## Background
Builders of prize crane machines buy the lifting unit complete and bolt it to their own gantry. They need a hook arm unit, which lowers a hanging hook beside a prize's ring, lifts the prize and lets it go over the chute. Players watch the hanging part closely, so it should catch the cabinet's light.

## Goals
- Carry a 0.3 kg prize, and take 9 N on the hook without damage.
- Reach rings 600 mm below the mounting face. Raised, hang no lower than 400 mm.
- Make that drop or lift within 4 s, up to two games a minute all day.
- Stop by itself on landing and at the top. Fold over on a heap of prizes and right itself.
- Release over the chute, whichever way the hanging part has turned.
- Keep a raised prize up with the power off.

## Constraints
- 300 units a year, at a middle price.
- At most 1.2 kg. The carriage stays within 190 mm across the travel, 150 mm along it and 95 mm above the mounting face.
- The gantry's slide offers four M4 screws from below, 36 mm across the travel by 47 mm along it.
- A 6 mm toothed belt pulls the unit. It runs 14.5 mm outside one screw row, about 36 mm above the face, and needs tensioning here.
- The unit steadies itself on the rail's side, 4.5 mm inboard of the other row and 29 mm below the face. It trips an end sensor whose level slot lies 20.5 mm below the face.
- The cabinet gives reversible 24 V, fused at 0.5 A, and 5 V for sensors, through a keyed 8-way plug of 2.5 mm pitch.
- Dry, indoor use.
- The maker is a general light-engineering shop with machining, welding, sheet work and printing. Outside it has moulders, casters, platers, spring makers and plastics fabricators.

# The design

**What hangs on the cord**

I start with the forces. I put the hanging part at 0.34 kg, or 3.3 N, and the prize adds 3 N. That makes 6.3 N on the winch, and I reckon with 6.4 N. The carriage sits on a moving gantry, so it should be light, and whatever hangs should need no attention.

The main choice is how the hook lets go. A solenoid in the head would do it, but its lead would have to follow the head up and down. The pull of that lead would upset the landing signal, because the empty head weighs only 3.3 N. A fixed striker over the chute needs no lead, but a head on a cord turns to any heading and the striker would miss the hook. I let the winch do the work: it winds on past the top position, and that extra travel opens the hook. The carriage only pulls and pushes along the cord's axis, so heading doesn't matter.

**Winding on to let go**

The winch cord ends at a wire link. A second cord, the leader, hangs from the link by a crimped eye. It runs down through a stainless tube, 4 mm outside and 108.5 mm long, to a knot in a brass draw bolt inside the head. The tube is a bead on the leader. At its top the eye folds in the link, and at its foot the cord bends, so neither end needs a hinge.

A ring clamp at the top of the tube meets a sliding stop block under the carriage. When the block has risen its 6 mm, the tube can't rise further and holds the head down, while the leader lifts the bolt 11 mm. The leader's tail runs on to an ear on the hook block, 9.4 mm from the pivot. 11 / 9.4 rad is about 67°, enough to tip the point of the hook downwards so that the ring slides off.

The bolt must not move earlier. Its spring has 0.8 mm wire, a mean diameter of 8.2 mm and 24 coils, so its rate is 79,000 × 0.8⁴ / (8 × 8.2³ × 24) = 0.31 N/mm. Squeezed from 92 to 58 mm it pushes with 10.4 N. Head, prize and stop spring ask 6.4 + 3.5 = 9.9 N. That margin is thin and stays open, because a stronger spring costs motor torque at every release.

The hook is 4.5 mm stainless bar, brazed into a block that turns freely on a 4 mm shoulder screw. A threaded counterweight holds it nearly shut and is also its closing stop. Under load the hollow swings beneath the pivot, and the tip then rises 22°, so the ring stays on. At 9 N the bar stands 23 mm off the load line at worst: 9 × 23 / 8.95 mm³ = 23 MPa, which is little for this steel, whose yield point is about 205 MPa.

**Winch**

A bought 24 V gearmotor gives 75 rpm, 0.17 N m rated and 0.5 N m peak. On a 20 mm barrel with 0.8 mm cord it winds at 2π × 10.4 × 75 / 60 = 82 mm/s. The top of a lift asks 9.9 N × 10.4 mm = 0.10 N m. For the release I estimate 13.8 N in the spring and some 15 N in the tail, so 29 N × 10.4 mm = 0.30 N m. A 30 mm barrel would need 0.45 N m there, too near the peak.

The cord runs 32 mm from the gearbox face. With the motor limited to 0.4 N m the cord can pull 38 N, and a drum on the motor's shaft would put 1.2 N m of bending on a small gearbox. The acetal drum therefore runs on a fixed 6 mm axle in the rear plate, and a cross pin in the motor shaft turns it through a slot. Slot and socket leave 1 mm all round, because the shaft and the axle sit in separate folded plates. The nine to ten turns lie in one layer.

**Knowing top and bottom**

The cord passes over a pulley on a pivoted lever. The empty head holds the lever down with 3.3 N × 13 mm = 43 N mm, and a small spring lifts it with 2 N × 9.5 mm = 19 N mm. When the head lands, the spring wins and a flag leaves a slotted optical sensor. At the top, a cam on the stop block opens a microswitch. It is normally closed, so a broken wire also stops the lift.

**Carriage**

At 300 a year press tools don't pay. Thirteen pieces are laser cut and folded from DC01 steel, twelve of them in 1.5 mm and the travel flag in 1 mm. This asks for an inside bend radius of 1 mm, relief notches where a flange ends inside a blank, and M3 threads either tapped with three turns or in nuts. The main plate takes the gantry screws, and windows in the end bracket hold two of their nuts by the flats. The belt clamps sit under that bracket, and one has slots 5.5 mm longer than the screw needs, for tension. A finger beside the cord carries the guide roller and a cable clip.

Drum, pulleys, bushes, rod seat and draw bolt are turned. Stop block, core blocks, knuckle and hook block are milled. Moulds would have to be paid back on a few hundred pieces.

**The part that players see**

Two aluminium blocks, tied by polished stainless channels of 0.5 mm, form the head's core. Amber acrylic covers and a pink acrylic cap surround it, so light passes in and comes back off the steel. The acrylic is laser cut, and the covers are bent hot. The covers sit on polyamide washers, and their screws are tightened only to 0.15 N m, because acrylic cracks.

**Leads, assembly and service**

Motor leads pass a bushing in the rear plate, where a tie takes the pull off the motor's tags. Beyond it they share a clear sleeve with the sensor leads. The switch leads join below the sleeve, and all seven end at the 8-way plug.

The belt end, stop, finger and winch go on the main plate first. The rear plate is built up with lever, sensor and wound drum, then slides onto the drive pin and takes two screws. It comes off the same way, once the motor's and the switch's leads are off their tags and the cord is untied from the link. The head is strung on its leader and knotted before the core closes. The link joins head and cord last, and opening it changes a head.

**Check against the brief**

- Prize of 0.3 kg: met for the motor, 0.10 N m against 0.17 rated. Where the top switch opens, the bolt's spring holds 10.4 N against 8.4. With the stop pushed home only 0.5 N is left, less than a spring's usual tolerance, so the spring must change: 3 mm more free length adds 0.9 N, for 0.01 N m more at the release. That is to be tested.
- 9 N on the hook: met for strength. The bolt begins to draw at about 0.7 kg hanging free, and at a little under 0.4 kg with the top stop pushed home. The leader's tail then tugs at the hook, so whether a heavier prize stays on is to be tested.
- Reach: met. The hook hangs 339 mm below the face at the top stop, where 400 mm is allowed. The cabinet ends a drop after 4 s, at about 665 mm for the 600 mm asked, and the cord allows 757 mm.
- Time: met, 261 mm / 82 mm/s = 3.2 s, within 4 s.
- All-day duty: to be tested. Lifting stays under the motor's rating, but each release goes above it for half a second, and the cord's life is open.
- Stop at the top: to be tested. The switch opens at about 2 of the block's 6 mm, which leaves 4 mm, or 0.05 s at full speed, to stop the winch before the release begins.
- Landing signal, folding and righting on a heap: to be tested.
- Release at any heading: to be tested on a mock-up first, since the whole idea rests on it.
- Power off: to be tested on every unit. There is no brake. I estimate 0.12 N m of friction in brushes and gears, against 0.09 N m needed at the top switch.
- Mass: met by estimate, 1.0 kg against 1.2 kg.
- Size: met, about 167 × 130 mm and 82 mm above the face, in a space of 190 × 150 × 95 mm.
- Slide screws (36 × 47 mm), belt (14.5 mm out, 36 mm up), rail (4.5 mm in, 29 mm down), end sensor (20.5 mm down), supply (motor limited to 0.3 A, fuse 0.5 A) and plug: met as given.
- Looks: to be judged on the first unit.
- Dry, indoor use: met, the sheet steel is zinc plated or blackened.
- Maker: met, the shop folds, machines and brazes, while springs, plating and acrylic go outside.
- Price: not costed.

One more weakness is mine. The hook can't shed a snagged ring, so the lift is limited to 19 N and the winch pays out and tries again. What the cabinet does if the ring stays caught is still open, and I must settle it with the buyer.

design.py (build123d, millimetres) builds the pieces and their assembly, and ends with product, the parts list, where each made piece names the folder of its shop programs. Its other words: bodies: what moves as one, the first standing still; joins: how the copies of a body hold; joints: a tree, each at 0 in the pose drawn; after: joints that move first; stops: copies that meet at the end of a range; couples: gears, screws, belts and cables; followers: pushed along until they touch; springs: their two ends; cables: drawn only; order: each copy with the way it comes from, and how far; show: about six seconds of the product at work; stands: false if it is held, hung or bolted down; mounted: what a wall, door or bench holds; slack: loose by nature, but captive; part_of: the larger machine; in_place: wound, tied or threaded where it sits; carries: the load of its use; yearly: how many are made in a year; spec: the ratings, loads, sizes and flows of such a product; drives: what moves each axis; tools: tool points with their payload. Part 1 of 3:

FILE: design.py
"""Hook arm unit of a prize crane: a winch carriage, a rod on a cord, and a head with one counterweighted hook."""
import math

from build123d import *


# Carriage sizes count from the front right corner of the main plate's underside: x right, y back, z up.
SHEET, BEND_R = 1.5, 1  # tapped M3 it has three turns, which strip at 2 kN: its screws take 0.5 N m
BEND = SHEET + BEND_R  # outside radius of a bend
RELIEF = 1.5  # notch where a flange ends inside a blank
M2, M3, M4, M6 = 2, 3, 4, 6
CLEAR_M2, CLEAR_M3, CLEAR_M4 = 2.4, 3.4, 4.5
WASHER, FLAT_HEAD_D = 0.5, 2 * M3
CLINCH_D = 4.2  # hole for a self-clinching M3 nut
PITCH = {M2: 0.4, M3: 0.5, M4: 0.7, M6: 1}
LEAD = 0.3  # lead-in of a bore
PRESS, RUN = 0.03, 0.04  # interference of a press fit, play of a running fit

# Main plate
PLATE_STEP_X, PLATE_END_X, PLATE_TAB_X = -82, -128, -146
PLATE_BACK, PLATE_WIDE_BACK, PLATE_TAB_Y = 58, 69, (24.5, 45)
LIP_X, LIP_H = -48, 7.5
MOUNT_X, MOUNT_Y = (-124, -88), (11.5, 58.5)  # M4 on 36 x 47: the screws come up from the gantry's slide, into nuts
SPARE_HOLE = (-74, 7.5)
STUDS = [(-113, 17), (-113, 52)]
MOTOR_FOOT_SCREWS = [(-41, 7.5), (-6, 7.5)]
REAR_FOOT_SCREWS = [(-70, 52), (-6, 52)]
FINGER_SCREWS = [(-34.5, 15.5), (-34.5, 39)]
GUIDE_SCREWS = [(-79.3, 30), (-47.7, 33)]
FLAG_SCREWS = [(-138, 30), (-138, 39.5)]
DROP = (-63.5, 33.5)  # where the cord goes down
CORD_BUSH_D = 6

# Gearmotor, bought
GEAR_X, GEAR_Z = -23.5, 32
CASE_W, CASE_R, CASE_H, COVER_T = 42, 3.5, 14, 4
BOSS_D, BOSS_H = 34, 2.5
CASE_SCREW_PITCH = 35
CASE_SCREWS = [(sx * CASE_SCREW_PITCH / 2, sz * CASE_SCREW_PITCH / 2) for sx in (-1, 1) for sz in (-1, 1)]
MOTOR_D, MOTOR_L, MOTOR_CAP_L, MOTOR_SHAFT_D = 25, 28, 2, 2
TERMINAL_R, TERMINAL_H = 9.5, 4
OUTPUT_DROP, PILOT_D, PILOT_H = 7, 10, 3  # the output shaft lies under the motor's axis
SHAFT_D, SHAFT_L, DRIVE_PIN_Y, DRIVE_PIN_D, DRIVE_PIN_L = 6, 16, 12, 2.5, 16
CASE_Y = -COVER_T - CASE_H
MOTOR_Y = CASE_Y - BOSS_H
BRACKET_W, BRACKET_H, BRACKET_FOOT = 45, 54.5, 12

# Drum: it runs on an axle in the rear plate, and the drive pin turns it by a slot
DRUM_X, DRUM_Z = GEAR_X, GEAR_Z - OUTPUT_DROP
AXLE_D, AXLE_L, AXLE_HEAD_D, DRUM_BORE = 6, 20, 8, 6.2
FLOAT = 1  # so far may the gearmotor's shaft stand off the axle; the head's weight keeps the pin on one flank
DRUM_Y, DRUM_HUB_D, DRUM_HUB_L, DRUM_SOCKET_L, DRUM_SLOT_L = 9, 16, 16, 9, 5
DRUM_BOSS_D, DRUM_BOSS_L = 10, 3.7
BARREL_D, BARREL_L, DRUM_FLANGE_D, DRUM_FLANGE_T = 20, 10, 30, 2
CORD_D, CORD_Y, CORD_HOLE_D, CORD_TURNS = 0.8, 32, 1.5, 9
LIFT_DOWN = 400  # nearly three turns stay on the drum

# Rear plate
REAR_Y, REAR_X, REAR_H = 43, -76.5, 77
REAR_NOTCH_Z, SIDE_X, SIDE_Y, SIDE_Z = 34.5, 7, 26, 41
GROMMET_AT, GROMMET_D = (34, 56), 9.5
TIE_WINDOW_Z, TIE_WINDOW_REACH = (65.5, 70), 4.5  # across the side flange's bend
REAR_SPARE_HOLES = [((-22.5, 41.5), 5), ((-55.5, 44.5), 2.5), ((-66.5, 33), 2.5), ((-71, 49.5), 2.5)]
KEEPER_SCREWS, KEEPER_BACK_SCREW = [(-15, 45), (-22.5, 57.5)], (-6.5, 26)
KEEPER_X, KEEPER_GAP = (-33, -12), 0.6
SEAT_SCREWS = [(-45, 32.5), (-45, 40)]

# Slack lever: its own sizes count from its pivot, along and across its arm
PIVOT, LEVER_TILT, LEVER_SWING = (-45, 53.5), 15, 10
LEVER_Y, LEVER_TOP, LEVER_NOSE, LEVER_FLANGE_END, LEVER_TAIL, LEVER_FLANGE_Y = 37.5, 19.2, -14, 36.5, 45, 29.5
LEVER_PULLEY, LEVER_FLAG = (-8.5, 9.7), (-19.5, -5, -2)
STOP_POST, STOP_POST_D, STOP_POST_L, STOP_SLOT_W = (-33, 66), 4.2, 8, 4.6
POST_D, POST_JOURNAL_D = 6, 5
HUB_D, HUB_SEAT_D, HUB_Y, HUB_L = 9, 7, 35.5, 7.3
YOKE_Y, YOKE_W, YOKE_LOW, YOKE_TOP = 24.5, 14, 48.5, 79.5
SLACK_SPRING_X, SLACK_SPRING_Z = -54.5, (33, 45.5)
TONGUE_W, TONGUE_L = 3, 3  # reach into the ends of the spring
SENSOR_A, SENSOR_B, SENSOR_T, SENSOR_SCREW = (-29, -16.5), (-8, 1), 8.5, (-24.2, -3.5)
SENSOR_GAP = 0.8  # each side of the lever's flag
SENSOR_PEG, SENSOR_PEG_D, SENSOR_PEG_L = (-18.7, -3.5), 2, 0.7  # keeps the sensor from turning on its screw
SENSOR_PLUG_L, WIRE_PITCH = 12, 2.5
PULLEY_D, PULLEY_W, PULLEY_ROOT_D, PULLEY_HUB_D, PULLEY_L = 15, 5, 12.8, 8, 7.8
SLEEVE_D, SLEEVE_L, PULLEY_REACH = 5, 6.9, 8

# End bracket, belt clamps and travel flag
END_FOOT_X, END_WEB_X, END_TIP_X, END_H, END_Y = -96, -126, -149.5, 39, (1, 69)
END_WINDOW_W, END_WINDOW_H, END_WINDOW_X = 7.3, 8, -119.5  # each holds an ISO 4032 M4 nut by its flats
CLAMP_X, CLAMP_W, CLAMP_LOW, CLAMP_SCREW_PITCH = -138.5, 22, 29, 14
FRONT_CLAMP_Y, FRONT_CLAMP_SCREW_Y, FRONT_CLAMP_HOLE = (7.5, 45.5), 14, (-146.5, 29)
REAR_CLAMP_Y, REAR_CLAMP_SCREW_Y, CLAMP_SLOT_L = (46.5, 65), 57, 5.5
BELT_SLOT_W, BELT_SLOT_H, TOOTH_SLOT_Y, TOOTH_SLOT_W = 8, 4, (49.5, 52.5), 1.5  # for a 6 mm toothed belt
FLAG_T, FLAG_X, FLAG_Y, FLAG_L, FLAG_LOW = 1, -143.5, (26.5, 43), 10.5, -21

# Finger and guide roller
FINGER_X, FINGER_Y, FINGER_BEND_Z, FINGER_TIP, FINGER_FOOT_X = -42.5, (10.5, 51), -72, 10.5, -30
APRON_X, APRON_LOW, STRIP_X, STRIP_Z = -80, -23.5, -48.5, (-46.5, -5.5)
ROLLER_TAB_X, ROLLER_TAB_Y, ROLLER = -66, 21, (-76, 15.8)
APRON_TAB_X, APRON_TAB_W, APRON_TAB_PLAY = -64, 6, (0.8, 0.2)  # stands in a slot of the main plate, and places the roller
FINGER_RIB_X, FINGER_RIB_Z = -47, (-50, -4)
FINGER_HOLES, FINGER_HOLE_D = [(36, -63), (45, -63)], 2

# Top stop
BLOCK_W, BLOCK_D, BLOCK_Z, BLOCK_PLAY = 18, 16, (-49, -21), 0.3
BLOCK_BORE, BLOCK_CHAMFER = 7.5, 0.8  # the link passes up the bore, and the chamfers clear the guide's bends
CAM_H, CAM_Z = 2.5, (-46, -42.5)
BLOCK_POCKET_D, BLOCK_POCKET_H, STOP_TRAVEL = 10.6, 3, 6
STOP_PIN_D, STOP_PIN_L, STOP_PIN_Z, STOP_PIN_IN, STOP_SLOT = 3, 10, -28.5, 4.8, 3.3
GUIDE_LOW, GUIDE_FOOT_L, GUIDE_BACK_Z = -40, 9, (-36, -20)
GUIDE_X = (DROP[0] - BLOCK_W / 2 - BLOCK_PLAY - SHEET, DROP[0] + BLOCK_W / 2 + BLOCK_PLAY + SHEET)
GUIDE_Y = (DROP[1] - BLOCK_D / 2 - BLOCK_PLAY - SHEET, DROP[1] + BLOCK_D / 2 + BLOCK_PLAY)
SWITCH_L, SWITCH_H, SWITCH_T, SWITCH_Y, SWITCH_Z = 19.8, 10.2, 6.4, 46.5, -38
SWITCH_X = DROP[0] + SWITCH_T / 2
SWITCH_SCREWS = [(SWITCH_Y + 7.3, SWITCH_Z + s * 9.5 / 2) for s in (-1, 1)]  # subminiature microswitch, M2 at 9.5
SWITCH_HINGE, SWITCH_NOSE, SWITCH_NOSE_R = (45.7, -29.5), (42.65, -42), 1.1
SWITCH_LEG_Y, SWITCH_LEG_LOW, SWITCH_SETTING = 58.5, -50, 1  # slots set the switch 1 each way

# Rod: a tube on the leader, the cord that runs from the link into the head
LINK_WIRE, LINK_R, LINK_PITCH, LINK_BUTT = 1.2, 2.6, 8, 0.2
ROD_TOP_Z, ROD_SPAN, ROD_SWING, ROD_HEADING = -58.5, 112, 75, 162
ROD_D, ROD_WALL = 4, 0.8
EYE_D, EYE_T, EYE_L, EYE_R, STEM_D, STEM_L = 2.2, 1.5, 2.5, 1.5, 2, 18
RING_D, RING_T, RING_TURN, RING_SCREW_L = 14, 5, 52, 8
RING_LIP = 1  # bears on the rod's end

# Head: its own sizes count down from the middle of the cap's top
HEAD_LEAN = (16.5, -3.2, -7.5)
CAP_D, CAP_T, CAP_R, CAP_HOLE_D = 65, 3, 1, 10
CAP_SCREWS, CAP_SEAT_D, CAP_SEAT_H = [(-4.5, -11.5), (4.5, 11.5)], 6.5, 1.5
CORE_W, CORE_D, CORE_T, CORE_END, CORE_FLANGE_END, CORE_SEAM = 19, 32, 0.5, -96.5, -82.5, 0.6
COVER_WASHER = 0.8
CORE_BLOCK = (CORE_W - 2 * CORE_T, CORE_D - 2 * COVER_WASHER)
TOP_BLOCK_H, FOOT_BLOCK_H, CORE_THREAD_L, CAP_THREAD_L = 14, 17, 5, 6
HEAD_SCREW_Z, SIDE_SCREW_Y, CORE_NOTCH_D = (-9, -91), 6.5, 8
SHADE_T, SHADE_R, SHADE_W, SHADE_FLAT, SHADE_SIDE, SHADE_GAP, SHADE_TOP = 2, 2, 48, 20, 13, 0.6, -3.5
NECK_D, SHOULDER_Z, COLLAR_D, COLLAR_H, COLLAR_SCREW_L = 20, -119.5, 32, 16, 6
KNUCKLE_D, KNUCKLE_T, KNUCKLE_Z, KNUCKLE_SLOT = 24, 20, -125, 8.2
NECK_SCREWS = [(-6, 2.3), (6, -2.3)]
HOOK_PIVOT_Z, PIVOT_D, PIVOT_L, PIVOT_HEAD_D, PIVOT_HEAD_H = -131.5, 4, 10, 7, 4

# Release: the head hangs on a sprung draw bolt. Wound on against the rod, the leader lifts the bolt, and its tail pulls the hook open
RELEASE = 11  # the bolt's stroke
SEAT_D, SEAT_HEAD_D, SEAT_MOUTH_D, SEAT_END = 7, 9.5, 2, -34
BOLT_D, BOLT_END, BOLT_SHOULDER_H, BOLT_FLANGE_D, BOLT_FLANGE_T = 5, -95, 3, 11, 1.5
SPRING_GUIDE_D, LEADER_WAY_D, KNOT_WALL = 6.8, 3, 4
TAIL_X, TAIL_MOUTH_R = -2.5, 1

# Hook: its own sizes count from its pivot. It swings freely: laid flat it stays as it is left, HOOK_OPEN; hung up, it falls by HOOK_REST
HOOK_OPEN, HOOK_RANGE, HOOK_REST = 23, (-41.4, 29), -37
HOOK_D, HOOK_R, HOOK_CENTRE, HOOK_START, HOOK_ARC, HOOK_SHANK = 4.5, 28, (-2.5, -26.3), 60, 126, 6
TIP_R, TIP_ARC = 12, 40  # the tip curls in: under any load it rises 22 degrees from the hollow in which the ring hangs
HOOK_BLOCK_T, HOOK_BLOCK_X, HOOK_BLOCK_LOW, HOOK_BLOCK_TOP = 8, -10.5, -6, 7.5
EAR_T, EAR_X, EAR_R, EAR_ROOT, EAR_HOLE = 2, 9, 3, 3.3, (8, 5)  # the leader's tail is knotted here
WEIGHT_Z, WEIGHT_STUB_L, WEIGHT_L, WEIGHT_TIP_D, WEIGHT_TIP_L = 3.5, 5.5, 16.5, 3, 15

# Springs: wire, outside diameter, active coils, free length
SLACK_SPRING, STOP_SPRING, RELEASE_SPRING = (0.4, 5, 7, 18), (0.8, 10, 14, 26.5), (0.8, 9, 24, 92)

# Harness
WIRE_D, LANE, SLEEVING_D = 1.2, 1.3, 5
PLUG_AT, PLUG_SIZE = (-61, 70, -9), (20, 11, 15)
PLUG_PINS = [(y, (k - 1.5) * WIRE_PITCH) for y in (-WIRE_PITCH, WIRE_PITCH) for k in range(4)]
TAG_W, TAG_T, TAG_L, BOOT_L, BOOT_LEAN = 2.8, 0.5, 7, 9, 35
FINGER_CLAMP_AT, TIE_MOUNT_AT = (42, -43), (-23.5, 19.5)
MOTOR_LOOP = [(0.3, 0, 3), (1.5, 0.3, 7), (3, 2.5, 11)]
MOTOR_RUN = [(GEAR_X, -38, 45.5), (-21, -28, 49), (-16, -19, 56), (-10, 0, 58), (-7, 20, 57.5), (-6.5, 30, 56.5), (-3.5, 33.7, 56), (0.5, 34, 56), (4.5, 34, 56), (10, 34.5, 56), (14.5, 40, 56)]
RELIEF_TIE_AT = 7  # a tie inside the grommet, too large to pass it, takes the pull off the motor's tags
SENSOR_CURL = [(-2, 0.3, 0), (-5, 4.2, 0.5), (-1, 8.2, 1)]
SENSOR_RUN = [(-74, 47.9, 43), (-63, 47.9, 44.5), (-54, 49, 49), (-41, 50.5, 58), (-26, 50, 65), (-10, 50, 68), (4, 48.5, 67), (12, 47, 61)]
SWITCH_RUN = [(-73.5, 64, -25), (-73, 61, -10), (-62, 60, 0), (-43, 57, 8), (-36, 52, 18), (-27.5, 48.5, 34), (-17, 47, 41), (-9, 47, 35), (-6, 50, 21)]
TRUNK, TRUNK_JOIN = [(13, 46.5, 51), (8, 49, 38.5), (1, 53.5, 22), (-4, 60.5, 6), (-12, 63, -3), (-21, 65, -8), (-36, 68.5, -9)], 3


def polar(r, angle, about=(0, 0)):
    return about[0] + r * math.cos(math.radians(angle)), about[1] + r * math.sin(math.radians(angle))


def turned(point, angle, about=(0, 0)):
    return polar(math.hypot(*point), math.degrees(math.atan2(point[1], point[0])) + angle, about)


def heading(a, b):
    return math.degrees(math.atan2(b[1] - a[1], b[0] - a[0]))


def on_lever(point):
    """A point of the carriage, seen from the slack lever."""
    return turned((point[0] - PIVOT[0], point[1] - PIVOT[1]), -LEVER_TILT)


def level(z):
    """Sketch plane (x, y) that faces up."""
    return Plane.XY.offset(z)


def under(z):
    """Sketch plane (x, -y) that faces down."""
    return Plane((0, 0, z), (1, 0, 0), (0, 0, -1))


def front(y):
    """Sketch plane (x, z) that faces the front."""
    return Plane.XZ.offset(-y)


def side(x):
    """Sketch plane (y, z) that faces right."""
    return Plane.YZ.offset(x)


def outline(plane, corners):
    """A sketch through corners (u, v), or (u, v, radius) where one is rounded."""
    if sum(a[0] * b[1] - a[1] * b[0] for a, b in zip(corners, corners[1:] + corners[:1])) < 0:
        corners = corners[::-1]
    turns = []
    for before, corner, after in zip(corners[-1:] + corners, corners, corners[1:] + corners[:1]):
        at, radius = Vector(corner[:2]), sum(corner[2:])
        a, b = (Vector(before[:2]) - at).normalized(), (Vector(after[:2]) - at).normalized()
        half = math.radians(a.get_angle(b)) / 2
        run = radius / math.tan(half)
        turns.append((at + a * run, at + (a + b).normalized() * radius * (1 / math.sin(half) - 1), at + b * run) if radius else (at, at, at))
    edges = []
    for (start, middle, end), following in zip(turns, turns[1:] + turns[:1]):
        if (end - start).length > 1e-6:
            edges.append(Edge.make_three_point_arc(start, middle, end))
        if (following[0] - end).length > 1e-6:
            edges.append(Edge.make_line(end, following[0]))
    return plane * Face(Wire(edges))


def panel(plane, us, vs, radius=0):
    """A rectangular sketch between two values each way."""
    return outline(plane, [(us[0], vs[0], radius), (us[1], vs[0], radius), (us[1], vs[1], radius), (us[0], vs[1], radius)])


def slot(plane, a, b, width):
    """A round-ended sketch between two centres."""
    way = heading(a, b)
    ends = [polar(width / math.sqrt(2), way + turn, centre) for centre, turn in ((b, -45), (b, 45), (a, 135), (a, 225))]
    return outline(plane, [(*end, width / 2) for end in ends])


def folded(plane, path, thickness=SHEET, radius=BEND_R):
    """The section of a bent sheet: one face follows the path, and the metal lies to its left."""
    ways = [heading(a, b) for a, b in zip(path, path[1:])]
    right, left = [], []
    for point, into, out in zip(path, ways[:1] + ways, ways + ways[-1:]):
        turn = (out - into + 180) % 360 - 180
        radii = (0, 0) if abs(turn) < 1e-6 else (radius + thickness, radius) if turn > 0 else (radius, radius + thickness)
        right.append((*point, radii[0]))
        left.append((*polar(thickness / math.cos(math.radians(turn / 2)), into + turn / 2 + 90, point), radii[1]))
    return outline(plane, right + left[::-1])


def span(middle, width):
    return middle - width / 2, middle + width / 2


def holes(plane, points, d, depth=SHEET, point=False):
    """Holes from a face inward; point leaves the drill's cone."""
    tip = d / 2 / math.tan(math.radians(59)) if point else 0
    sunk(plane, points, [(d / 2, 0), (d / 2, depth), (0, depth + tip)])


def sunk(plane, points, profile):
    """Stepped or countersunk holes from a face inward, by their (radius, depth) profile."""
    tool = Solid.revolve(outline(Plane.XZ, [(0, 0), *[(r, -depth) for r, depth in profile]]), 360, Axis.Z)
    add([plane.location * Location(at) * tool for at in points], mode=Mode.SUBTRACT)


def mouths(plane, points, d):
    """Lead-in chamfers on bores."""
    sunk(plane, points, [(d / 2 + LEAD, 0), (d / 2, LEAD), (0, LEAD)])


def bore_mouths(d, low, high):
    """Lead-in chamfers at both ends of a bore along z."""
    for plane in (under(low), level(high)):
        mouths(plane, [(0, 0)], d)


def tapped(plane, points, d, depth):
    """Blind tapped holes: the thread to depth, the tap drill three pitches further."""
    core, end = (d - PITCH[d]) / 2, depth + 3 * PITCH[d]
    sunk(plane, points, [(d / 2, 0), (d / 2, depth), (core, depth), (core, end), (0, end + core / math.tan(math.radians(59)))])


def spun(profile):
    """The half section (radius, z) of a turned piece."""
    return outline(Plane.XZ, profile)


def tube(outer, bore, length, edge=0.2):
    """Half section of a bush with broken outer edges."""
    return [(bore / 2, 0), (outer / 2 - edge, 0), (outer / 2, edge), (outer / 2, length - edge), (outer / 2 - edge, length), (bore / 2, length)]


# ---------------------------------------------------------------- Carriage, in sheet steel


def make_main_plate():
    with BuildPart() as part:
        notch = (BEND_R + RELIEF, RELIEF / 2)
        extrude(outline(level(0), [
            (0, 0, 1), (0, PLATE_BACK, 1), (PLATE_STEP_X, PLATE_BACK, 1), (PLATE_STEP_X, PLATE_WIDE_BACK, 1), (PLATE_END_X, PLATE_WIDE_BACK, 1),
            (PLATE_END_X, PLATE_TAB_Y[1], 1), (PLATE_TAB_X, PLATE_TAB_Y[1], 1), (PLATE_TAB_X, PLATE_TAB_Y[0], 1), (PLATE_END_X, PLATE_TAB_Y[0], 1),
            (PLATE_END_X, BEND_R), (LIP_X, BEND_R), (LIP_X, *notch), (LIP_X + RELIEF, *notch), (LIP_X + RELIEF, 0)]), SHEET)
        extrude(folded(side(PLATE_END_X), [(-SHEET, LIP_H), (-SHEET, 0), (BEND, 0)]), LIP_X - PLATE_END_X)
        holes(level(SHEET), [(x, y) for x in MOUNT_X for y in MOUNT_Y] + [SPARE_HOLE], CLEAR_M4)
        holes(level(SHEET), STUDS + MOTOR_FOOT_SCREWS + REAR_FOOT_SCREWS, M3)
        holes(level(SHEET), GUIDE_SCREWS, CLINCH_D)
        holes(level(SHEET), FINGER_SCREWS, CLEAR_M3)
        along, across = APRON_TAB_PLAY
        extrude(panel(level(0), span(APRON_TAB_X, APRON_TAB_W + along), span(FINGER_Y[0] + SHEET / 2, SHEET + across), 0.3), SHEET, mode=Mode.SUBTRACT)
        holes(level(SHEET), FLAG_SCREWS, CLEAR_M2)
        holes(level(SHEET), [DROP], CORD_BUSH_D)
    return part.part


def make_motor_bracket():
    left, right = span(GEAR_X, BRACKET_W)
    with BuildPart() as part:
        extrude(folded(side(left), [(0, 2 * BEND), (0, SHEET), (BRACKET_FOOT, SHEET)]), BRACKET_W)
        extrude(outline(front(SHEET), [(left, 2 * BEND), (right, 2 * BEND), (right, BRACKET_H, 2), (left, BRACKET_H, 2)]), SHEET)
        holes(front(0), [(GEAR_X + x, GEAR_Z + z) for x, z in CASE_SCREWS], CLINCH_D)
        holes(front(0), [(DRUM_X, DRUM_Z)], PILOT_D + 0.2)
        holes(level(2 * SHEET), MOTOR_FOOT_SCREWS, CLEAR_M3)
    return part.part


SENSOR_SCREW_AT, SENSOR_PEG_AT = (turned(at, LEVER_TILT, PIVOT) for at in (SENSOR_SCREW, SENSOR_PEG))


def make_rear_plate():
    back, edge = REAR_Y + SHEET, SIDE_X - BEND
    with BuildPart() as part:
        extrude(outline(front(back), [(REAR_X, 2 * BEND), (0, 2 * BEND), (0, REAR_NOTCH_Z, 1), (edge, REAR_NOTCH_Z, 1), (edge, REAR_H), (REAR_X, REAR_H, 2)]), SHEET)
        extrude(folded(side(REAR_X), [(REAR_Y, 2 * BEND), (REAR_Y, SHEET), (PLATE_BACK - 1, SHEET)]), -REAR_X)
        extrude(folded(level(SIDE_Z), [(SIDE_X, SIDE_Y), (SIDE_X, back), (0, back)]), REAR_H - SIDE_Z)
        window = panel(level(TIE_WINDOW_Z[0]), (SIDE_X - TIE_WINDOW_REACH, SIDE_X), (back - TIE_WINDOW_REACH, back))
        extrude(window, TIE_WINDOW_Z[1] - TIE_WINDOW_Z[0], mode=Mode.SUBTRACT)
        holes(level(2 * SHEET), REAR_FOOT_SCREWS, CLEAR_M3)
        holes(side(SIDE_X), [GROMMET_AT], GROMMET_D)
        holes(front(REAR_Y), KEEPER_SCREWS + SEAT_SCREWS + [SENSOR_SCREW_AT], M3)
        holes(front(REAR_Y), [PIVOT, KEEPER_BACK_SCREW], CLEAR_M3)
        holes(front(REAR_Y), [STOP_POST], STOP_POST_D)
        holes(front(REAR_Y), [(DRUM_X, DRUM_Z)], AXLE_HEAD_D)
        holes(front(REAR_Y), [SENSOR_PEG_AT], SENSOR_PEG_D + 0.2)
        for at, d in REAR_SPARE_HOLES:
            holes(front(REAR_Y), [at], d)
    return part.part


def make_cord_keeper():  # keeps slack turns on the drum
    low = DRUM_Z - DRUM_FLANGE_D / 2 - KEEPER_GAP - SHEET
    left, right = KEEPER_X
    inner, outer, root = DRUM_X + 7, KEEPER_BACK_SCREW[0] + 4.5, low + BEND + 1
    top_x, top_z = KEEPER_SCREWS[1]
    with BuildPart() as part:
        extrude(folded(side(left), [(DRUM_Y + DRUM_HUB_L, low), (REAR_Y, low), (REAR_Y, root)]), right - left)
        extrude(outline(front(REAR_Y), [
            (left, root), (right, root), (outer, root + 10, 3), (outer, DRUM_Z + 10, 3), (top_x + 3, top_z + 4.5, 3), (top_x - 4.5, top_z + 4.5, 3),
            (top_x - 4.5, top_z - 3, 3), (inner - 3, DRUM_Z + 20, 3), (inner, DRUM_Z + 10, 3), (inner, root + 5, 2), (left, root + 5, 1)]), SHEET)
        holes(front(REAR_Y - SHEET), KEEPER_SCREWS, CLEAR_M3)
        holes(front(REAR_Y - SHEET), [KEEPER_BACK_SCREW], M3)
    return part.part


def make_spring_seat():
    left, top, low = SLACK_SPRING_X - SHEET / 2, SLACK_SPRING_Z[0], SLACK_SPRING_Z[0] - 9
    (x, _), (_, z) = SEAT_SCREWS
    a, b = span(LEVER_Y + SHEET / 2, TONGUE_W)
    with BuildPart() as part:
        extrude(folded(level(low), [(x, REAR_Y), (left, REAR_Y), (left, REAR_Y - 8.5)]), top - low)
        extrude(outline(front(REAR_Y), [(x - 5, low), (x + 5, low, 2), (x + 5, z + 4, 2), (x - 5, z + 4, 2)]), SHEET)
        extrude(outline(side(left), [(a, top), (b, top), (b, top + TONGUE_L, 1), (a, top + TONGUE_L, 1)]), SHEET)
        holes(front(REAR_Y - SHEET), SEAT_SCREWS, CLEAR_M3)
    return part.part


def make_pivot_bracket():
    left, right = span(PIVOT[0], YOKE_W)
    back, knee = REAR_Y + 2 * SHEET, YOKE_LOW + 3
    with BuildPart() as part:
        extrude(folded(side(left), [(back, knee), (back, YOKE_TOP), (YOKE_Y, YOKE_TOP), (YOKE_Y, knee)]), YOKE_W)
        for y in (YOKE_Y, back - SHEET):
            extrude(outline(front(y + SHEET), [(left, knee), (left + 3, YOKE_LOW), (right - 3, YOKE_LOW), (right, knee)]), SHEET)
            holes(front(y), [PIVOT], CLEAR_M3)
    return part.part


def make_slack_lever():
    back, edge = LEVER_Y + SHEET, LEVER_TOP - BEND
    tip, flag_low, flag_top = LEVER_FLAG
    x, z = SLACK_SPRING_X, SLACK_SPRING_Z[1]
    a, b = span(x, TONGUE_W)
    seat = [on_lever((x - 3.5, z)), on_lever((a, z)), (*on_lever((a, z - TONGUE_L)), 1), (*on_lever((b, z - TONGUE_L)), 1), on_lever((b, z)), (*on_lever((x + 5, z)), 3)]
    post = on_lever(STOP_POST)
    play = math.degrees((STOP_SLOT_W - STOP_POST_D) / 2 / math.hypot(*post))
    with BuildPart() as part:
        extrude(outline(front(back), [
            (LEVER_NOSE, edge), (LEVER_NOSE, flag_top, 0.5), (tip, flag_top, 0.5), (tip, flag_low, 0.5), (seat[0][0], flag_low), *seat[1:],
            (5, -7, 3), (21, 3, 3), (25, 10, 3), (LEVER_TAIL, 10, 2), (LEVER_TAIL, edge, 2)]), SHEET)
        extrude(folded(side(LEVER_NOSE), [(back, edge - 1), (back, LEVER_TOP), (LEVER_FLANGE_Y, LEVER_TOP)]), LEVER_FLANGE_END - LEVER_NOSE)
        extrude(slot(front(back), turned(post, play), turned(post, LEVER_SWING - play), STOP_SLOT_W), SHEET, mode=Mode.SUBTRACT)
        holes(front(LEVER_Y), [(0, 0)], HUB_SEAT_D)
        holes(front(LEVER_Y), [LEVER_PULLEY], CLINCH_D)
    return part.part


CLAMP_SCREW_X = span(CLAMP_X, CLAMP_SCREW_PITCH)
CLAMP_SCREWS = [(x, y) for y in (FRONT_CLAMP_SCREW_Y, REAR_CLAMP_SCREW_Y) for x in CLAMP_SCREW_X]
CLAMP_TOP = END_H - SHEET


def make_end_bracket():
    with BuildPart() as part:
        path = [(END_TIP_X, CLAMP_TOP), (END_WEB_X, CLAMP_TOP), (END_WEB_X, SHEET), (END_FOOT_X, SHEET)]
        extrude(folded(front(END_Y[1]), path), END_Y[1] - END_Y[0])
        for y in MOUNT_Y:  # windows for the nuts of the gantry screws
            extrude(panel(level(0), (END_WEB_X - 1, END_WINDOW_X), span(y, END_WINDOW_W)), END_WINDOW_H, mode=Mode.SUBTRACT)
        holes(level(2 * SHEET), STUDS, CLEAR_M3 + 0.2)
        holes(level(END_H), CLAMP_SCREWS, M3)
    return part.part


def make_belt_clamp():
    lip, end = FRONT_CLAMP_Y
    with BuildPart() as part:
        extrude(folded(side(CLAMP_X - CLAMP_W / 2), [(end, CLAMP_TOP), (lip, CLAMP_TOP), (lip, CLAMP_LOW)]), CLAMP_W)
        extrude(panel(level(CLAMP_TOP), span(CLAMP_X, BELT_SLOT_W), (lip, lip + BEND + 0.5)), -BELT_SLOT_H + 0.5, mode=Mode.SUBTRACT)
        holes(level(CLAMP_TOP), CLAMP_SCREWS[:2], CLEAR_M3)
        holes(level(CLAMP_TOP), [FRONT_CLAMP_HOLE], 2)
    return part.part


def make_belt_adjuster():
    end, lip = REAR_CLAMP_Y
    with BuildPart() as part:
        extrude(folded(side(CLAMP_X - CLAMP_W / 2), [(lip, CLAMP_LOW), (lip, CLAMP_TOP), (end, CLAMP_TOP)]), CLAMP_W)
        extrude(panel(level(CLAMP_TOP), span(CLAMP_X, BELT_SLOT_W), (lip - BEND - 0.5, lip)), -BELT_SLOT_H + 0.5, mode=Mode.SUBTRACT)
        for y in TOOTH_SLOT_Y:
            extrude(panel(level(CLAMP_TOP), span(CLAMP_X, BELT_SLOT_W - 1), span(y, TOOTH_SLOT_W), 0.5), -SHEET, mode=Mode.SUBTRACT)
        for x, y in CLAMP_SCREWS[2:]:
            extrude(slot(level(CLAMP_TOP), (x, y + 0.5), (x, y + 0.5 - CLAMP_SLOT_L), CLEAR_M3), -SHEET, mode=Mode.SUBTRACT)
    return part.part


def make_travel_flag():
    with BuildPart() as part:
        path = [(FLAG_X + FLAG_L - 1, 0), (FLAG_X, 0), (FLAG_X, FLAG_LOW), (FLAG_X + FLAG_L - 3, FLAG_LOW)]
        extrude(folded(front(FLAG_Y[1]), path, FLAG_T), FLAG_Y[1] - FLAG_Y[0])
        tip, root = FLAG_X + FLAG_L + 0.5, FLAG_X + FLAG_L - 3
        extrude(outline(level(FLAG_LOW), [(root, FLAG_Y[0]), (tip, FLAG_Y[0], 1), (tip, FLAG_Y[1], 1), (root, FLAG_Y[1])]), FLAG_T)
        holes(level(0), FLAG_SCREWS, M2, FLAG_T)
    return part.part


def make_finger():
    face, back = FINGER_Y
    outer, near = FINGER_X + SHEET, face + BEND
    root, knee = outer - BEND, APRON_LOW + BEND
    with BuildPart() as part:
        tip = (FINGER_X + FINGER_TIP + 0.5, FINGER_BEND_Z - FINGER_TIP - 0.5)
        extrude(folded(front(back), [(FINGER_X, -BEND), (FINGER_X, FINGER_BEND_Z), tip]), back - near)
        extrude(folded(front(back - RELIEF), [(outer + 2, 0), (FINGER_X, 0), (FINGER_X, -2 * BEND)]), back - near - 2 * RELIEF)
        extrude(panel(level(-SHEET), (outer + 1.5, FINGER_FOOT_X), (face, back - RELIEF), 0.5), SHEET)
        extrude(folded(level(STRIP_Z[0]), [(STRIP_X, face), (outer, face), (outer, near + 1)]), STRIP_Z[1] - STRIP_Z[0])
        extrude(folded(level(FINGER_RIB_Z[0]), [(outer, back - 1), (outer, back + BEND), (FINGER_RIB_X, back + BEND)]), FINGER_RIB_Z[1] - FINGER_RIB_Z[0])
        notch = (knee + 1.5, RELIEF / 2)
        a, b = span(APRON_TAB_X, APRON_TAB_W)
        extrude(outline(front(face + SHEET), [
            (root - 1.5, -0.3), (b, -0.3), (b, SHEET, 0.7), (a, SHEET, 0.7), (a, -0.3), (APRON_X, -0.3, 1), (APRON_X, knee), (ROLLER_TAB_X, knee), (ROLLER_TAB_X, *notch), (ROLLER_TAB_X + RELIEF, *notch),
            (ROLLER_TAB_X + RELIEF, APRON_LOW), (root - 1.5, APRON_LOW)]), SHEET)
        extrude(folded(side(APRON_X), [(face, knee + 1), (face, APRON_LOW), (ROLLER_TAB_Y, APRON_LOW)]), ROLLER_TAB_X - APRON_X)
        holes(level(0), FINGER_SCREWS, CLEAR_M3)
        holes(level(APRON_LOW + SHEET), [ROLLER], CLEAR_M3)
        holes(side(outer), FINGER_HOLES, FINGER_HOLE_D)
    return part.part


def make_guide_bracket():
    (left, right), (face, back) = GUIDE_X, GUIDE_Y
    edge, foot, root = back + SHEET - BEND - RELIEF, face + BEND + RELIEF, back + BEND + 1
    low, top = GUIDE_BACK_Z
    rest = STOP_PIN_Z + (STOP_SLOT - STOP_PIN_D) / 2
    with BuildPart() as part:
        extrude(folded(level(GUIDE_LOW), [(left, back), (left, face), (right, face), (right, edge)]), -BEND - GUIDE_LOW)
        extrude(folded(level(low), [(right, edge), (right, back + SHEET), (SWITCH_X + SHEET, back + SHEET), (SWITCH_X + SHEET, root)]), top - low)
        extrude(outline(side(SWITCH_X), [(root, top), (root, SWITCH_Z - 3, 2), (root + 4, SWITCH_LEG_LOW, 2), (SWITCH_LEG_Y, SWITCH_LEG_LOW, 3),
                                         (SWITCH_LEG_Y, top - 6, 2), (SWITCH_LEG_Y - 6, top, 2)]), SHEET)
        extrude(folded(front(edge), [(left + SHEET, -2 * BEND), (left + SHEET, 0), (left - GUIDE_FOOT_L, 0)]), edge - foot)
        extrude(folded(front(edge), [(right + GUIDE_FOOT_L, 0), (right - SHEET, 0), (right - SHEET, -2 * BEND)]), edge - foot)
        extrude(outline(level(-SHEET), [(left - 2, foot), (left - 2, face, 1), (left - GUIDE_FOOT_L, face, 1), (left - GUIDE_FOOT_L, foot)]), SHEET)
        extrude(slot(side(left), (DROP[1], rest), (DROP[1], rest + STOP_TRAVEL - STOP_SLOT + STOP_PIN_D), STOP_SLOT), right - left, mode=Mode.SUBTRACT)
        for y, z in SWITCH_SCREWS:
            extrude(slot(side(SWITCH_X), (y - SWITCH_SETTING, z), (y + SWITCH_SETTING, z), CLEAR_M2), SHEET, mode=Mode.SUBTRACT)
        holes(level(0), GUIDE_SCREWS, CLEAR_M3)
    return part.part


# ---------------------------------------------------------------- Drum

BARREL_Z = (DRUM_HUB_L + DRUM_FLANGE_T, DRUM_HUB_L + DRUM_FLANGE_T + BARREL_L)
DRUM_BACK = BARREL_Z[1] + DRUM_FLANGE_T
DRUM_L = DRUM_BACK + DRUM_BOSS_L
DRUM = [(DRUM_BORE / 2, 0), (DRUM_HUB_D / 2 - 0.5, 0), (DRUM_HUB_D / 2, 0.5), (DRUM_HUB_D / 2, DRUM_HUB_L), (DRUM_FLANGE_D / 2 - 0.3, DRUM_HUB_L),
        (DRUM_FLANGE_D / 2, DRUM_HUB_L + 0.3), (DRUM_FLANGE_D / 2, DRUM_BACK - 0.3), (DRUM_FLANGE_D / 2 - 0.3, DRUM_BACK), (DRUM_BOSS_D / 2, DRUM_BACK),
        (DRUM_BOSS_D / 2, DRUM_L), (DRUM_BORE / 2, DRUM_L)]
DRUM_SOCKET_D, DRUM_SLOT_W = SHAFT_D + 2 * FLOAT, DRIVE_PIN_D + 2 * FLOAT
CORD_HOLE_AT = (-(BARREL_D + CORD_HOLE_D) / 2 - 0.2, 0)


def make_drum():
    with BuildPart() as part:
        revolve(spun(DRUM), Axis.Z)
        revolve(panel(Plane.XZ, (BARREL_D / 2, DRUM_FLANGE_D), BARREL_Z), Axis.Z, mode=Mode.SUBTRACT)
        holes(under(0), [(0, 0)], DRUM_SOCKET_D, DRUM_SOCKET_L, point=True)
        mouths(under(0), [(0, 0)], DRUM_SOCKET_D)
        mouths(level(DRUM_L), [(0, 0)], DRUM_BORE)
        extrude(panel(level(0), span(0, 2 * DRUM_HUB_D), span(0, DRUM_SLOT_W)), DRUM_SLOT_L, mode=Mode.SUBTRACT)
        holes(level(BARREL_Z[0]), [CORD_HOLE_AT], CORD_HOLE_D, DRUM_FLANGE_T)
    return part.part


# ---------------------------------------------------------------- Pulleys, slack lever's pivot and top stop

GROOVE_W, GROOVE_Z, PULLEY_BORE, PULLEY_MOUTH_D = 1.2, PULLEY_L - PULLEY_W / 2, SLEEVE_D + 0.1, FLAT_HEAD_D + 0.3
PULLEY = [(PULLEY_BORE / 2, 0), (PULLEY_HUB_D / 2, 0), (PULLEY_HUB_D / 2, PULLEY_L - PULLEY_W), (PULLEY_D / 2, PULLEY_L - PULLEY_W, 0.8),
          (PULLEY_D / 2, PULLEY_L, 0.8), (PULLEY_BORE / 2, PULLEY_L)]


def make_pulley():
    with BuildPart() as part:
        revolve(spun(PULLEY), Axis.Z)
        revolve(panel(Plane.XZ, (PULLEY_ROOT_D / 2, PULLEY_D), span(GROOVE_Z, GROOVE_W)), Axis.Z, mode=Mode.SUBTRACT)
        sunk(level(PULLEY_L), [(0, 0)], [(PULLEY_MOUTH_D / 2, 0), (0, PULLEY_MOUTH_D / 2)])
        mouths(under(0), [(0, 0)], PULLEY_BORE)
    return part.part


SLEEVE_BORE = 3.2
SLEEVE = tube(SLEEVE_D, SLEEVE_BORE, SLEEVE_L, 0.1)
SLEEVE_MOUTH_D = FLAT_HEAD_D - 2 * (PULLEY_REACH - SLEEVE_L)  # seats the cone of a JIS B 1111 M3


def make_pulley_sleeve():
    with BuildPart() as part:
        revolve(spun(SLEEVE), Axis.Z)
        sunk(level(SLEEVE_L), [(0, 0)], [(SLEEVE_MOUTH_D / 2, 0), (0, SLEEVE_MOUTH_D / 2)])
    return part.part


POST_L, POST_STEP, POST_R = REAR_Y - YOKE_Y - SHEET, REAR_Y - HUB_Y + 0.1, (POST_JOURNAL_D - RUN) / 2
POST = [(M3 / 2, 0), (POST_R - 0.2, 0), (POST_R, 0.2), (POST_R, POST_STEP), (POST_D / 2, POST_STEP), (POST_D / 2, POST_L), (M3 / 2, POST_L)]


def make_pivot_post():
    with BuildPart() as part:
        revolve(spun(POST), Axis.Z)
    return part.part


HUB_STEP, HUB_R = HUB_L - LEVER_Y + HUB_Y, HUB_SEAT_D / 2 - 0.025
HUB = [(POST_JOURNAL_D / 2, 0), (HUB_R - 0.3, 0), (HUB_R, 0.3), (HUB_R, HUB_STEP), (HUB_D / 2, HUB_STEP), (HUB_D / 2, HUB_L), (POST_JOURNAL_D / 2, HUB_L)]


def make_lever_hub():
    with BuildPart() as part:
        revolve(spun(HUB), Axis.Z)
        bore_mouths(POST_JOURNAL_D, 0, HUB_L)
    return part.part


CORD_BUSH_BORE, CORD_BUSH_SPIGOT, CORD_BUSH_FLANGE, CORD_BUSH_UP = 3, (8, 3), (11, 1), 3
CORD_BUSH_R = (CORD_BUSH_D + 0.08) / 2
CORD_BUSH = [(CORD_BUSH_BORE / 2, -CORD_BUSH_FLANGE[1] - CORD_BUSH_SPIGOT[1]), (CORD_BUSH_SPIGOT[0] / 2, -CORD_BUSH_FLANGE[1] - CORD_BUSH_SPIGOT[1], 0.5),
             (CORD_BUSH_SPIGOT[0] / 2, -CORD_BUSH_FLANGE[1]), (CORD_BUSH_FLANGE[0] / 2, -CORD_BUSH_FLANGE[1]), (CORD_BUSH_FLANGE[0] / 2, 0), (CORD_BUSH_R, 0),
             (CORD_BUSH_R, CORD_BUSH_UP, 0.5), (CORD_BUSH_BORE / 2, CORD_BUSH_UP)]


def make_cord_bush():  # leads the cord through the main plate and seats the stop spring
    with BuildPart() as part:
        revolve(spun(CORD_BUSH), Axis.Z)
        bore_mouths(CORD_BUSH_BORE, CORD_BUSH[0][1], CORD_BUSH_UP)
    return part.part


BLOCK_MOUTH_D, STOP_PIN_DEPTH = BLOCK_BORE + 2, BLOCK_W / 2 - STOP_PIN_IN
BLOCK = [(-BLOCK_D / 2, BLOCK_Z[0], 1), (BLOCK_D / 2 + CAM_H, BLOCK_Z[0], 1), (BLOCK_D / 2 + CAM_H, CAM_Z[0], 1), (BLOCK_D / 2, CAM_Z[1], 4),
         (BLOCK_D / 2, BLOCK_Z[1], 1), (-BLOCK_D / 2, BLOCK_Z[1], 1)]


def make_stop_block():
    low, top = BLOCK_Z
    with BuildPart() as part:
        extrude(outline(side(-BLOCK_W / 2), BLOCK), BLOCK_W)
        chamfer([edge for face in part.faces().filter_by(Axis.X) for edge in face.edges()], BLOCK_CHAMFER)
        holes(level(top), [(0, 0)], BLOCK_POCKET_D, BLOCK_POCKET_H)
        holes(level(top), [(0, 0)], BLOCK_BORE, top - low)
        sunk(under(low), [(0, 0)], [(BLOCK_MOUTH_D / 2, 0), (0, BLOCK_MOUTH_D / 2)])
        for way in (-1, 1):
            cheek = Plane((way * BLOCK_W / 2, 0, STOP_PIN_Z), z_dir=(way, 0, 0))
            holes(cheek, [(0, 0)], STOP_PIN_D, STOP_PIN_DEPTH)
            mouths(cheek, [(0, 0)], STOP_PIN_D)
    return part.part


def coil(spring, length):
    wire, outer = spring[:2]
    return panel(Plane.XZ, (outer / 2 - wire, outer / 2), (0, length))


SLACK_SPRING_L = SLACK_SPRING_Z[1] - SLACK_SPRING_Z[0]
STOP_SPRING_L = -CORD_BUSH_FLANGE[1] - BLOCK_Z[1] + BLOCK_POCKET_H


def make_slack_spring():
    with BuildPart() as part:
        revolve(coil(SLACK_SPRING, SLACK_SPRING_L), Axis.Z)
    return part.part


def make_stop_spring():
    with BuildPart() as part:
        revolve(coil(STOP_SPRING, STOP_SPRING_L), Axis.Z)
    return part.part


# ---------------------------------------------------------------- Rod

def make_link():
    """An oval of wire in the y-z plane; the middle of its lower bow is the origin."""
    low, high, butt = LINK_R, LINK_PITCH - LINK_R, span(LINK_PITCH / 2, LINK_BUTT)
    with BuildPart() as part:
        with BuildLine(Plane.YZ):
            Line((LINK_R, butt[1]), (LINK_R, high))
            CenterArc((0, high), LINK_R, 0, 180)
            Line((-LINK_R, high), (-LINK_R, low))
            CenterArc((0, low), LINK_R, 180, 180)
            Line((LINK_R, low), (LINK_R, butt[0]))
        with BuildSketch(level(butt[1])):
            with Locations((0, LINK_R)):
                Circle(LINK_WIRE / 2)
        sweep()
    return part.part


ROD_BORE, ROD_L = ROD_D - 2 * ROD_WALL, ROD_SPAN - EYE_L - RING_LIP
ROD = tube(ROD_D, ROD_BORE, ROD_L, 0.1)


def make_rod():
    with BuildPart() as part:
        revolve(spun(ROD), Axis.Z)
        bore_mouths(ROD_BORE, 0, ROD_L)
    return part.part


RING_BORE, RING_SOCKET_D, RING_SOCKET_L = ROD_BORE + 0.1, ROD_D + 0.1, RING_T - RING_LIP
RING = tube(RING_D, RING_BORE, RING_T, 0.3)


def make_ring_clamp():
    with BuildPart() as part:
        revolve(spun(RING), Axis.Z)
        holes(under(0), [(0, 0)], RING_SOCKET_D, RING_SOCKET_L)
        mouths(under(0), [(0, 0)], RING_SOCKET_D)
        mouths(level(RING_T), [(0, 0)], RING_BORE)
        holes(side(RING_D / 2), [(0, RING_T / 2)], M2, RING_D / 2)
    return part.part


# ---------------------------------------------------------------- Head


def facing(x, y):
    """The upright face of a core block that looks along (x, y); its sketch axes are across and up."""
    return Plane((x * CORE_BLOCK[0] / 2, y * CORE_BLOCK[1] / 2, 0), (-y, x, 0), (x, y, 0))


CORE_SCREWS = [place for way in (-1, 1) for place in ((facing(0, way), 0), (facing(way, 0), way * SIDE_SCREW_Y))]


def core_block(low, high, screw_z):
    """A block between the core channels, tapped on its four sides."""
    extrude(panel(level(low), span(0, CORE_BLOCK[0]), span(0, CORE_BLOCK[1]), 1), high - low)
    for face, across in CORE_SCREWS:
        tapped(face, [(across, screw_z)], M3, CORE_THREAD_L)


def make_top_block():
    with BuildPart() as part:
        core_block(-CAP_T - TOP_BLOCK_H, -CAP_T, HEAD_SCREW_Z[0])
        holes(level(-CAP_T), [(0, 0)], SEAT_D, TOP_BLOCK_H)
        bore_mouths(SEAT_D, -CAP_T - TOP_BLOCK_H, -CAP_T)
        tapped(level(-CAP_T), CAP_SCREWS, M3, CAP_THREAD_L)
    return part.part


FOOT_TOP = CORE_END + FOOT_BLOCK_H


def make_foot_block():
    with BuildPart() as part:
        core_block(CORE_END, FOOT_TOP, HEAD_SCREW_Z[1])
        holes(level(FOOT_TOP), NECK_SCREWS, CLEAR_M3, FOOT_BLOCK_H)
        holes(level(FOOT_TOP), [(0, 0)], BOLT_D, FOOT_BLOCK_H)
        mouths(level(FOOT_TOP), [(0, 0)], BOLT_D)
    return part.part


GUIDE_R, SEAT_R, TOP_BLOCK_LOW = SPRING_GUIDE_D / 2, (SEAT_D + PRESS) / 2, -CAP_T - TOP_BLOCK_H
SEAT = [(SEAT_MOUTH_D / 2, SEAT_END), (GUIDE_R - 0.7, SEAT_END), (GUIDE_R, SEAT_END + 0.7), (GUIDE_R, TOP_BLOCK_LOW), (SEAT_R, TOP_BLOCK_LOW + 1), (SEAT_R, -CAP_T),
        (SEAT_HEAD_D / 2, -CAP_T), (SEAT_HEAD_D / 2, 0), (SEAT_MOUTH_D / 2, 0)]

SEAT_WAY_L = -SEAT_END - KNOT_WALL


def make_rod_seat():  # the rod stands on its head, and the draw bolt stops on its foot
    with BuildPart() as part:
        revolve(spun(SEAT), Axis.Z)
        holes(under(SEAT_END), [(0, 0)], LEADER_WAY_D, SEAT_WAY_L, point=True)
        mouths(level(0), [(0, 0)], SEAT_MOUTH_D)
    return part.part


BOLT_R, BOLT_TOP, BOLT_FLANGE_Z = (BOLT_D - 0.1) / 2, SEAT_END - RELEASE, FOOT_TOP + BOLT_SHOULDER_H
RELEASE_SPRING_Z, KNOT_Z = BOLT_FLANGE_Z + BOLT_FLANGE_T, BOLT_END + RELEASE
RELEASE_SPRING_L = TOP_BLOCK_LOW - RELEASE_SPRING_Z
BOLT = [(CORD_HOLE_D / 2, BOLT_END), (BOLT_R - LEAD, BOLT_END), (BOLT_R, BOLT_END + LEAD), (BOLT_R, FOOT_TOP), (GUIDE_R, FOOT_TOP), (GUIDE_R, BOLT_FLANGE_Z),
        (BOLT_FLANGE_D / 2, BOLT_FLANGE_Z), (BOLT_FLANGE_D / 2, RELEASE_SPRING_Z), (GUIDE_R, RELEASE_SPRING_Z), (GUIDE_R, BOLT_TOP - 0.7), (GUIDE_R - 0.7, BOLT_TOP),
        (CORD_HOLE_D / 2, BOLT_TOP)]
BOLT_WAY_L = BOLT_TOP - KNOT_Z - KNOT_WALL


def make_draw_bolt():  # a knot in the leader bears under its wall
    with BuildPart() as part:
        revolve(spun(BOLT), Axis.Z)
        holes(under(BOLT_END), [(0, 0)], LEADER_WAY_D, RELEASE, point=True)
        holes(level(BOLT_TOP), [(0, 0)], LEADER_WAY_D, BOLT_WAY_L, point=True)
    return part.part


def make_release_spring():
    with BuildPart() as part:
        revolve(coil(RELEASE_SPRING, RELEASE_SPRING_L), Axis.Z)
    return part.part


def make_cap():
    with BuildPart() as part:
        with BuildSketch(level(-CAP_T)):
            Circle(CAP_D / 2)
        extrude(amount=CAP_T)
        fillet(part.edges().filter_by(GeomType.CIRCLE), CAP_R)
        holes(level(0), [(0, 0)], CAP_HOLE_D, CAP_T)
        holes(level(0), CAP_SCREWS, CLEAR_M3, CAP_T)
        holes(level(0), CAP_SCREWS, CAP_SEAT_D, CAP_SEAT_H)
    return part.part


def make_right_channel():
    x, y, seam = CORE_W / 2, CORE_D / 2, CORE_SEAM / 2
    web = y - 2 * CORE_T
    with BuildPart() as part:
        extrude(folded(level(CORE_FLANGE_END), [(seam, -y), (x, -y), (x, y), (seam, y)], CORE_T, CORE_T), -CAP_T - CORE_FLANGE_END)
        extrude(outline(side(x - CORE_T), [(-web, CORE_FLANGE_END), (-web, CORE_END, 1), (web, CORE_END, 1), (web, CORE_FLANGE_END)]), CORE_T)
        holes(front(-y), [(0, HEAD_SCREW_Z[0])], CORE_NOTCH_D, CORE_D)
        holes(side(x), [(SIDE_SCREW_Y, z) for z in HEAD_SCREW_Z], CLEAR_M3, CORE_T)
    return part.part


def make_left_channel():
    with BuildPart() as part:
        add(mirror(make_right_channel(), Plane.YZ, mode=Mode.PRIVATE))
    return part.part


def make_cover_half():
    y, x, flat, waist, seam = -CORE_D / 2 - SHADE_T, SHADE_W / 2, SHADE_FLAT / 2, -SHADE_SIDE / 2, -SHADE_GAP / 2
    with BuildPart() as part:
        extrude(folded(level(CORE_END), [(-x, seam), (-x, waist), (-flat, y), (flat, y), (x, waist), (x, seam)], SHADE_T, SHADE_R), SHADE_TOP - CORE_END)
        holes(front(y), [(0, z) for z in HEAD_SCREW_Z], CLEAR_M3 + 0.2, SHADE_T)
    return part.part


COLLAR = tube(COLLAR_D, NECK_D, COLLAR_H, 0.3)


def make_collar():
    with BuildPart() as part:
        revolve(spun(COLLAR), Axis.Z)
        bore_mouths(NECK_D, 0, COLLAR_H)
        holes(side(COLLAR_D / 2), [(0, COLLAR_H / 2)], M3, COLLAR_D / 2)  # set screw at the back
    return part.part


NECK_R, NECK_THREAD_L, PIVOT_SEAT = NECK_D / 2 - 0.05, 9, (PIVOT_HEAD_D + 0.5, PIVOT_HEAD_H + 0.2)


def make_knuckle():
    with BuildPart() as part:
        with BuildSketch(front(KNUCKLE_T / 2)):
            with Locations((0, KNUCKLE_Z)):
                Circle(KNUCKLE_D / 2)
        extrude(amount=KNUCKLE_T)
        split(bisect_by=level(SHOULDER_Z), keep=Keep.BOTTOM)
        extrude(panel(level(SHOULDER_Z), span(0, 2 * KNUCKLE_D), span(0, KNUCKLE_SLOT)), -KNUCKLE_D, mode=Mode.SUBTRACT)
        revolve(spun([(0, SHOULDER_Z), (NECK_R, SHOULDER_Z), (NECK_R, CORE_END - LEAD), (NECK_R - LEAD, CORE_END), (0, CORE_END)]), Axis.Z)
        sunk(front(-KNUCKLE_T / 2), [(0, HOOK_PIVOT_Z)], [
            (PIVOT_SEAT[0] / 2, 0), (PIVOT_SEAT[0] / 2, PIVOT_SEAT[1]), (PIVOT_D / 2, PIVOT_SEAT[1]), (PIVOT_D / 2, KNUCKLE_T / 2),
            (M3 / 2, KNUCKLE_T / 2), (M3 / 2, KNUCKLE_T), (0, KNUCKLE_T)])
        holes(level(CORE_END), [(TAIL_X, 0)], LEADER_WAY_D, CORE_END - SHOULDER_Z)
        fillet(part.edges().filter_by(GeomType.CIRCLE).sort_by_distance((TAIL_X, 0, SHOULDER_Z))[0], TAIL_MOUTH_R)
        mouths(level(CORE_END), [(TAIL_X, 0)], LEADER_WAY_D)
        tapped(level(CORE_END), NECK_SCREWS, M3, NECK_THREAD_L)
    return part.part


HOOK_ROOT = polar(HOOK_R, HOOK_START, HOOK_CENTRE)
HOOK_WAY = polar(1, HOOK_START - 90)
HOOK_FOOT = polar(-HOOK_SHANK, HOOK_START - 90, HOOK_ROOT)
HOOK_FACE = Plane((HOOK_ROOT[0], 0, HOOK_ROOT[1]), (0, 1, 0), (HOOK_WAY[0], 0, HOOK_WAY[1]))
WEIGHT_FACE = Plane((HOOK_BLOCK_X, 0, WEIGHT_Z), (0, 1, 0), (-1, 0, 0))
HOOK_SOCKET_D, WEIGHT_THREAD_L = HOOK_D + 0.1, 6.5
TIP_CENTRE = polar(HOOK_R - TIP_R, HOOK_START - HOOK_ARC, HOOK_CENTRE)
HOLLOW = polar(TIP_R - HOOK_D / 2, heading((0, 0), TIP_CENTRE), TIP_CENTRE)  # where a ring hangs
EAR_CORNER = polar(EAR_ROOT, HOOK_START, HOOK_ROOT)
EAR_END = polar((HOOK_BLOCK_TOP - EAR_CORNER[1]) / HOOK_WAY[1], HOOK_START - 90, EAR_CORNER)
HOOK_BLOCK = [(HOOK_BLOCK_X, HOOK_BLOCK_LOW, 0.3), (HOOK_ROOT[0] + (HOOK_BLOCK_LOW - HOOK_ROOT[1]) / math.tan(math.radians(HOOK_START)), HOOK_BLOCK_LOW, 0.3),
              (*EAR_CORNER, 0.3), (EAR_X, HOOK_BLOCK_TOP, EAR_R), (HOOK_BLOCK_X, HOOK_BLOCK_TOP, 0.3)]


def make_hook_block():
    with BuildPart() as part:
        extrude(outline(front(HOOK_BLOCK_T / 2), HOOK_BLOCK), HOOK_BLOCK_T)
        for way in (-1, 1):  # a rebate on each side leaves the ear
            rebate = outline(front(way * EAR_T / 2), [EAR_CORNER, (EAR_CORNER[0], HOOK_BLOCK_TOP), EAR_END])
            extrude(rebate, HOOK_BLOCK_T, dir=(0, way, 0), mode=Mode.SUBTRACT)
        holes(front(-EAR_T / 2), [EAR_HOLE], CORD_HOLE_D, EAR_T)
        holes(front(-HOOK_BLOCK_T / 2), [(0, 0)], PIVOT_D, HOOK_BLOCK_T)
        mouths(front(-HOOK_BLOCK_T / 2), [(0, 0)], PIVOT_D)
        holes(HOOK_FACE, [(0, 0)], HOOK_SOCKET_D, HOOK_SHANK, point=True)
        mouths(HOOK_FACE, [(0, 0)], HOOK_SOCKET_D)
        tapped(WEIGHT_FACE, [(0, 0)], M4, WEIGHT_THREAD_L)
    return part.part


def make_hook():
    with BuildPart() as part:
        with BuildLine(Plane.XZ):
            Line(HOOK_FOOT, HOOK_ROOT)
            CenterArc(HOOK_CENTRE, HOOK_R, HOOK_START, -HOOK_ARC)
            CenterArc(TIP_CENTRE, TIP_R, HOOK_START - HOOK_ARC, -TIP_ARC)
        with BuildSketch(HOOK_FACE.offset(-HOOK_SHANK)):
            Circle(HOOK_D / 2)
        sweep()
    return part.part


WEIGHT_END = WEIGHT_L + WEIGHT_TIP_L
WEIGHT = [(0, -WEIGHT_STUB_L), (M4 / 2 - 0.5, -WEIGHT_STUB_L), (M4 / 2, 0.5 - WEIGHT_STUB_L), (M4 / 2, 0), (M6 / 2, 0), (M6 / 2, WEIGHT_L - 0.7), (M6 / 2 - 0.7, WEIGHT_L),
          (WEIGHT_TIP_D / 2, WEIGHT_L), (WEIGHT_TIP_D / 2, WEIGHT_END - 0.3), (WEIGHT_TIP_D / 2 - 0.3, WEIGHT_END), (0, WEIGHT_END)]
WEIGHT_RELIEF = (3, 1.2)


def make_counterweight():  # also the closing stop, and a handle to open the hook by; its body is threaded M6
    with BuildPart() as part:
        revolve(spun(WEIGHT), Axis.Z)
        revolve(panel(Plane.XZ, (WEIGHT_RELIEF[0] / 2, M4 / 2), (-WEIGHT_RELIEF[1], 0)), Axis.Z, mode=Mode.SUBTRACT)
    return part.part
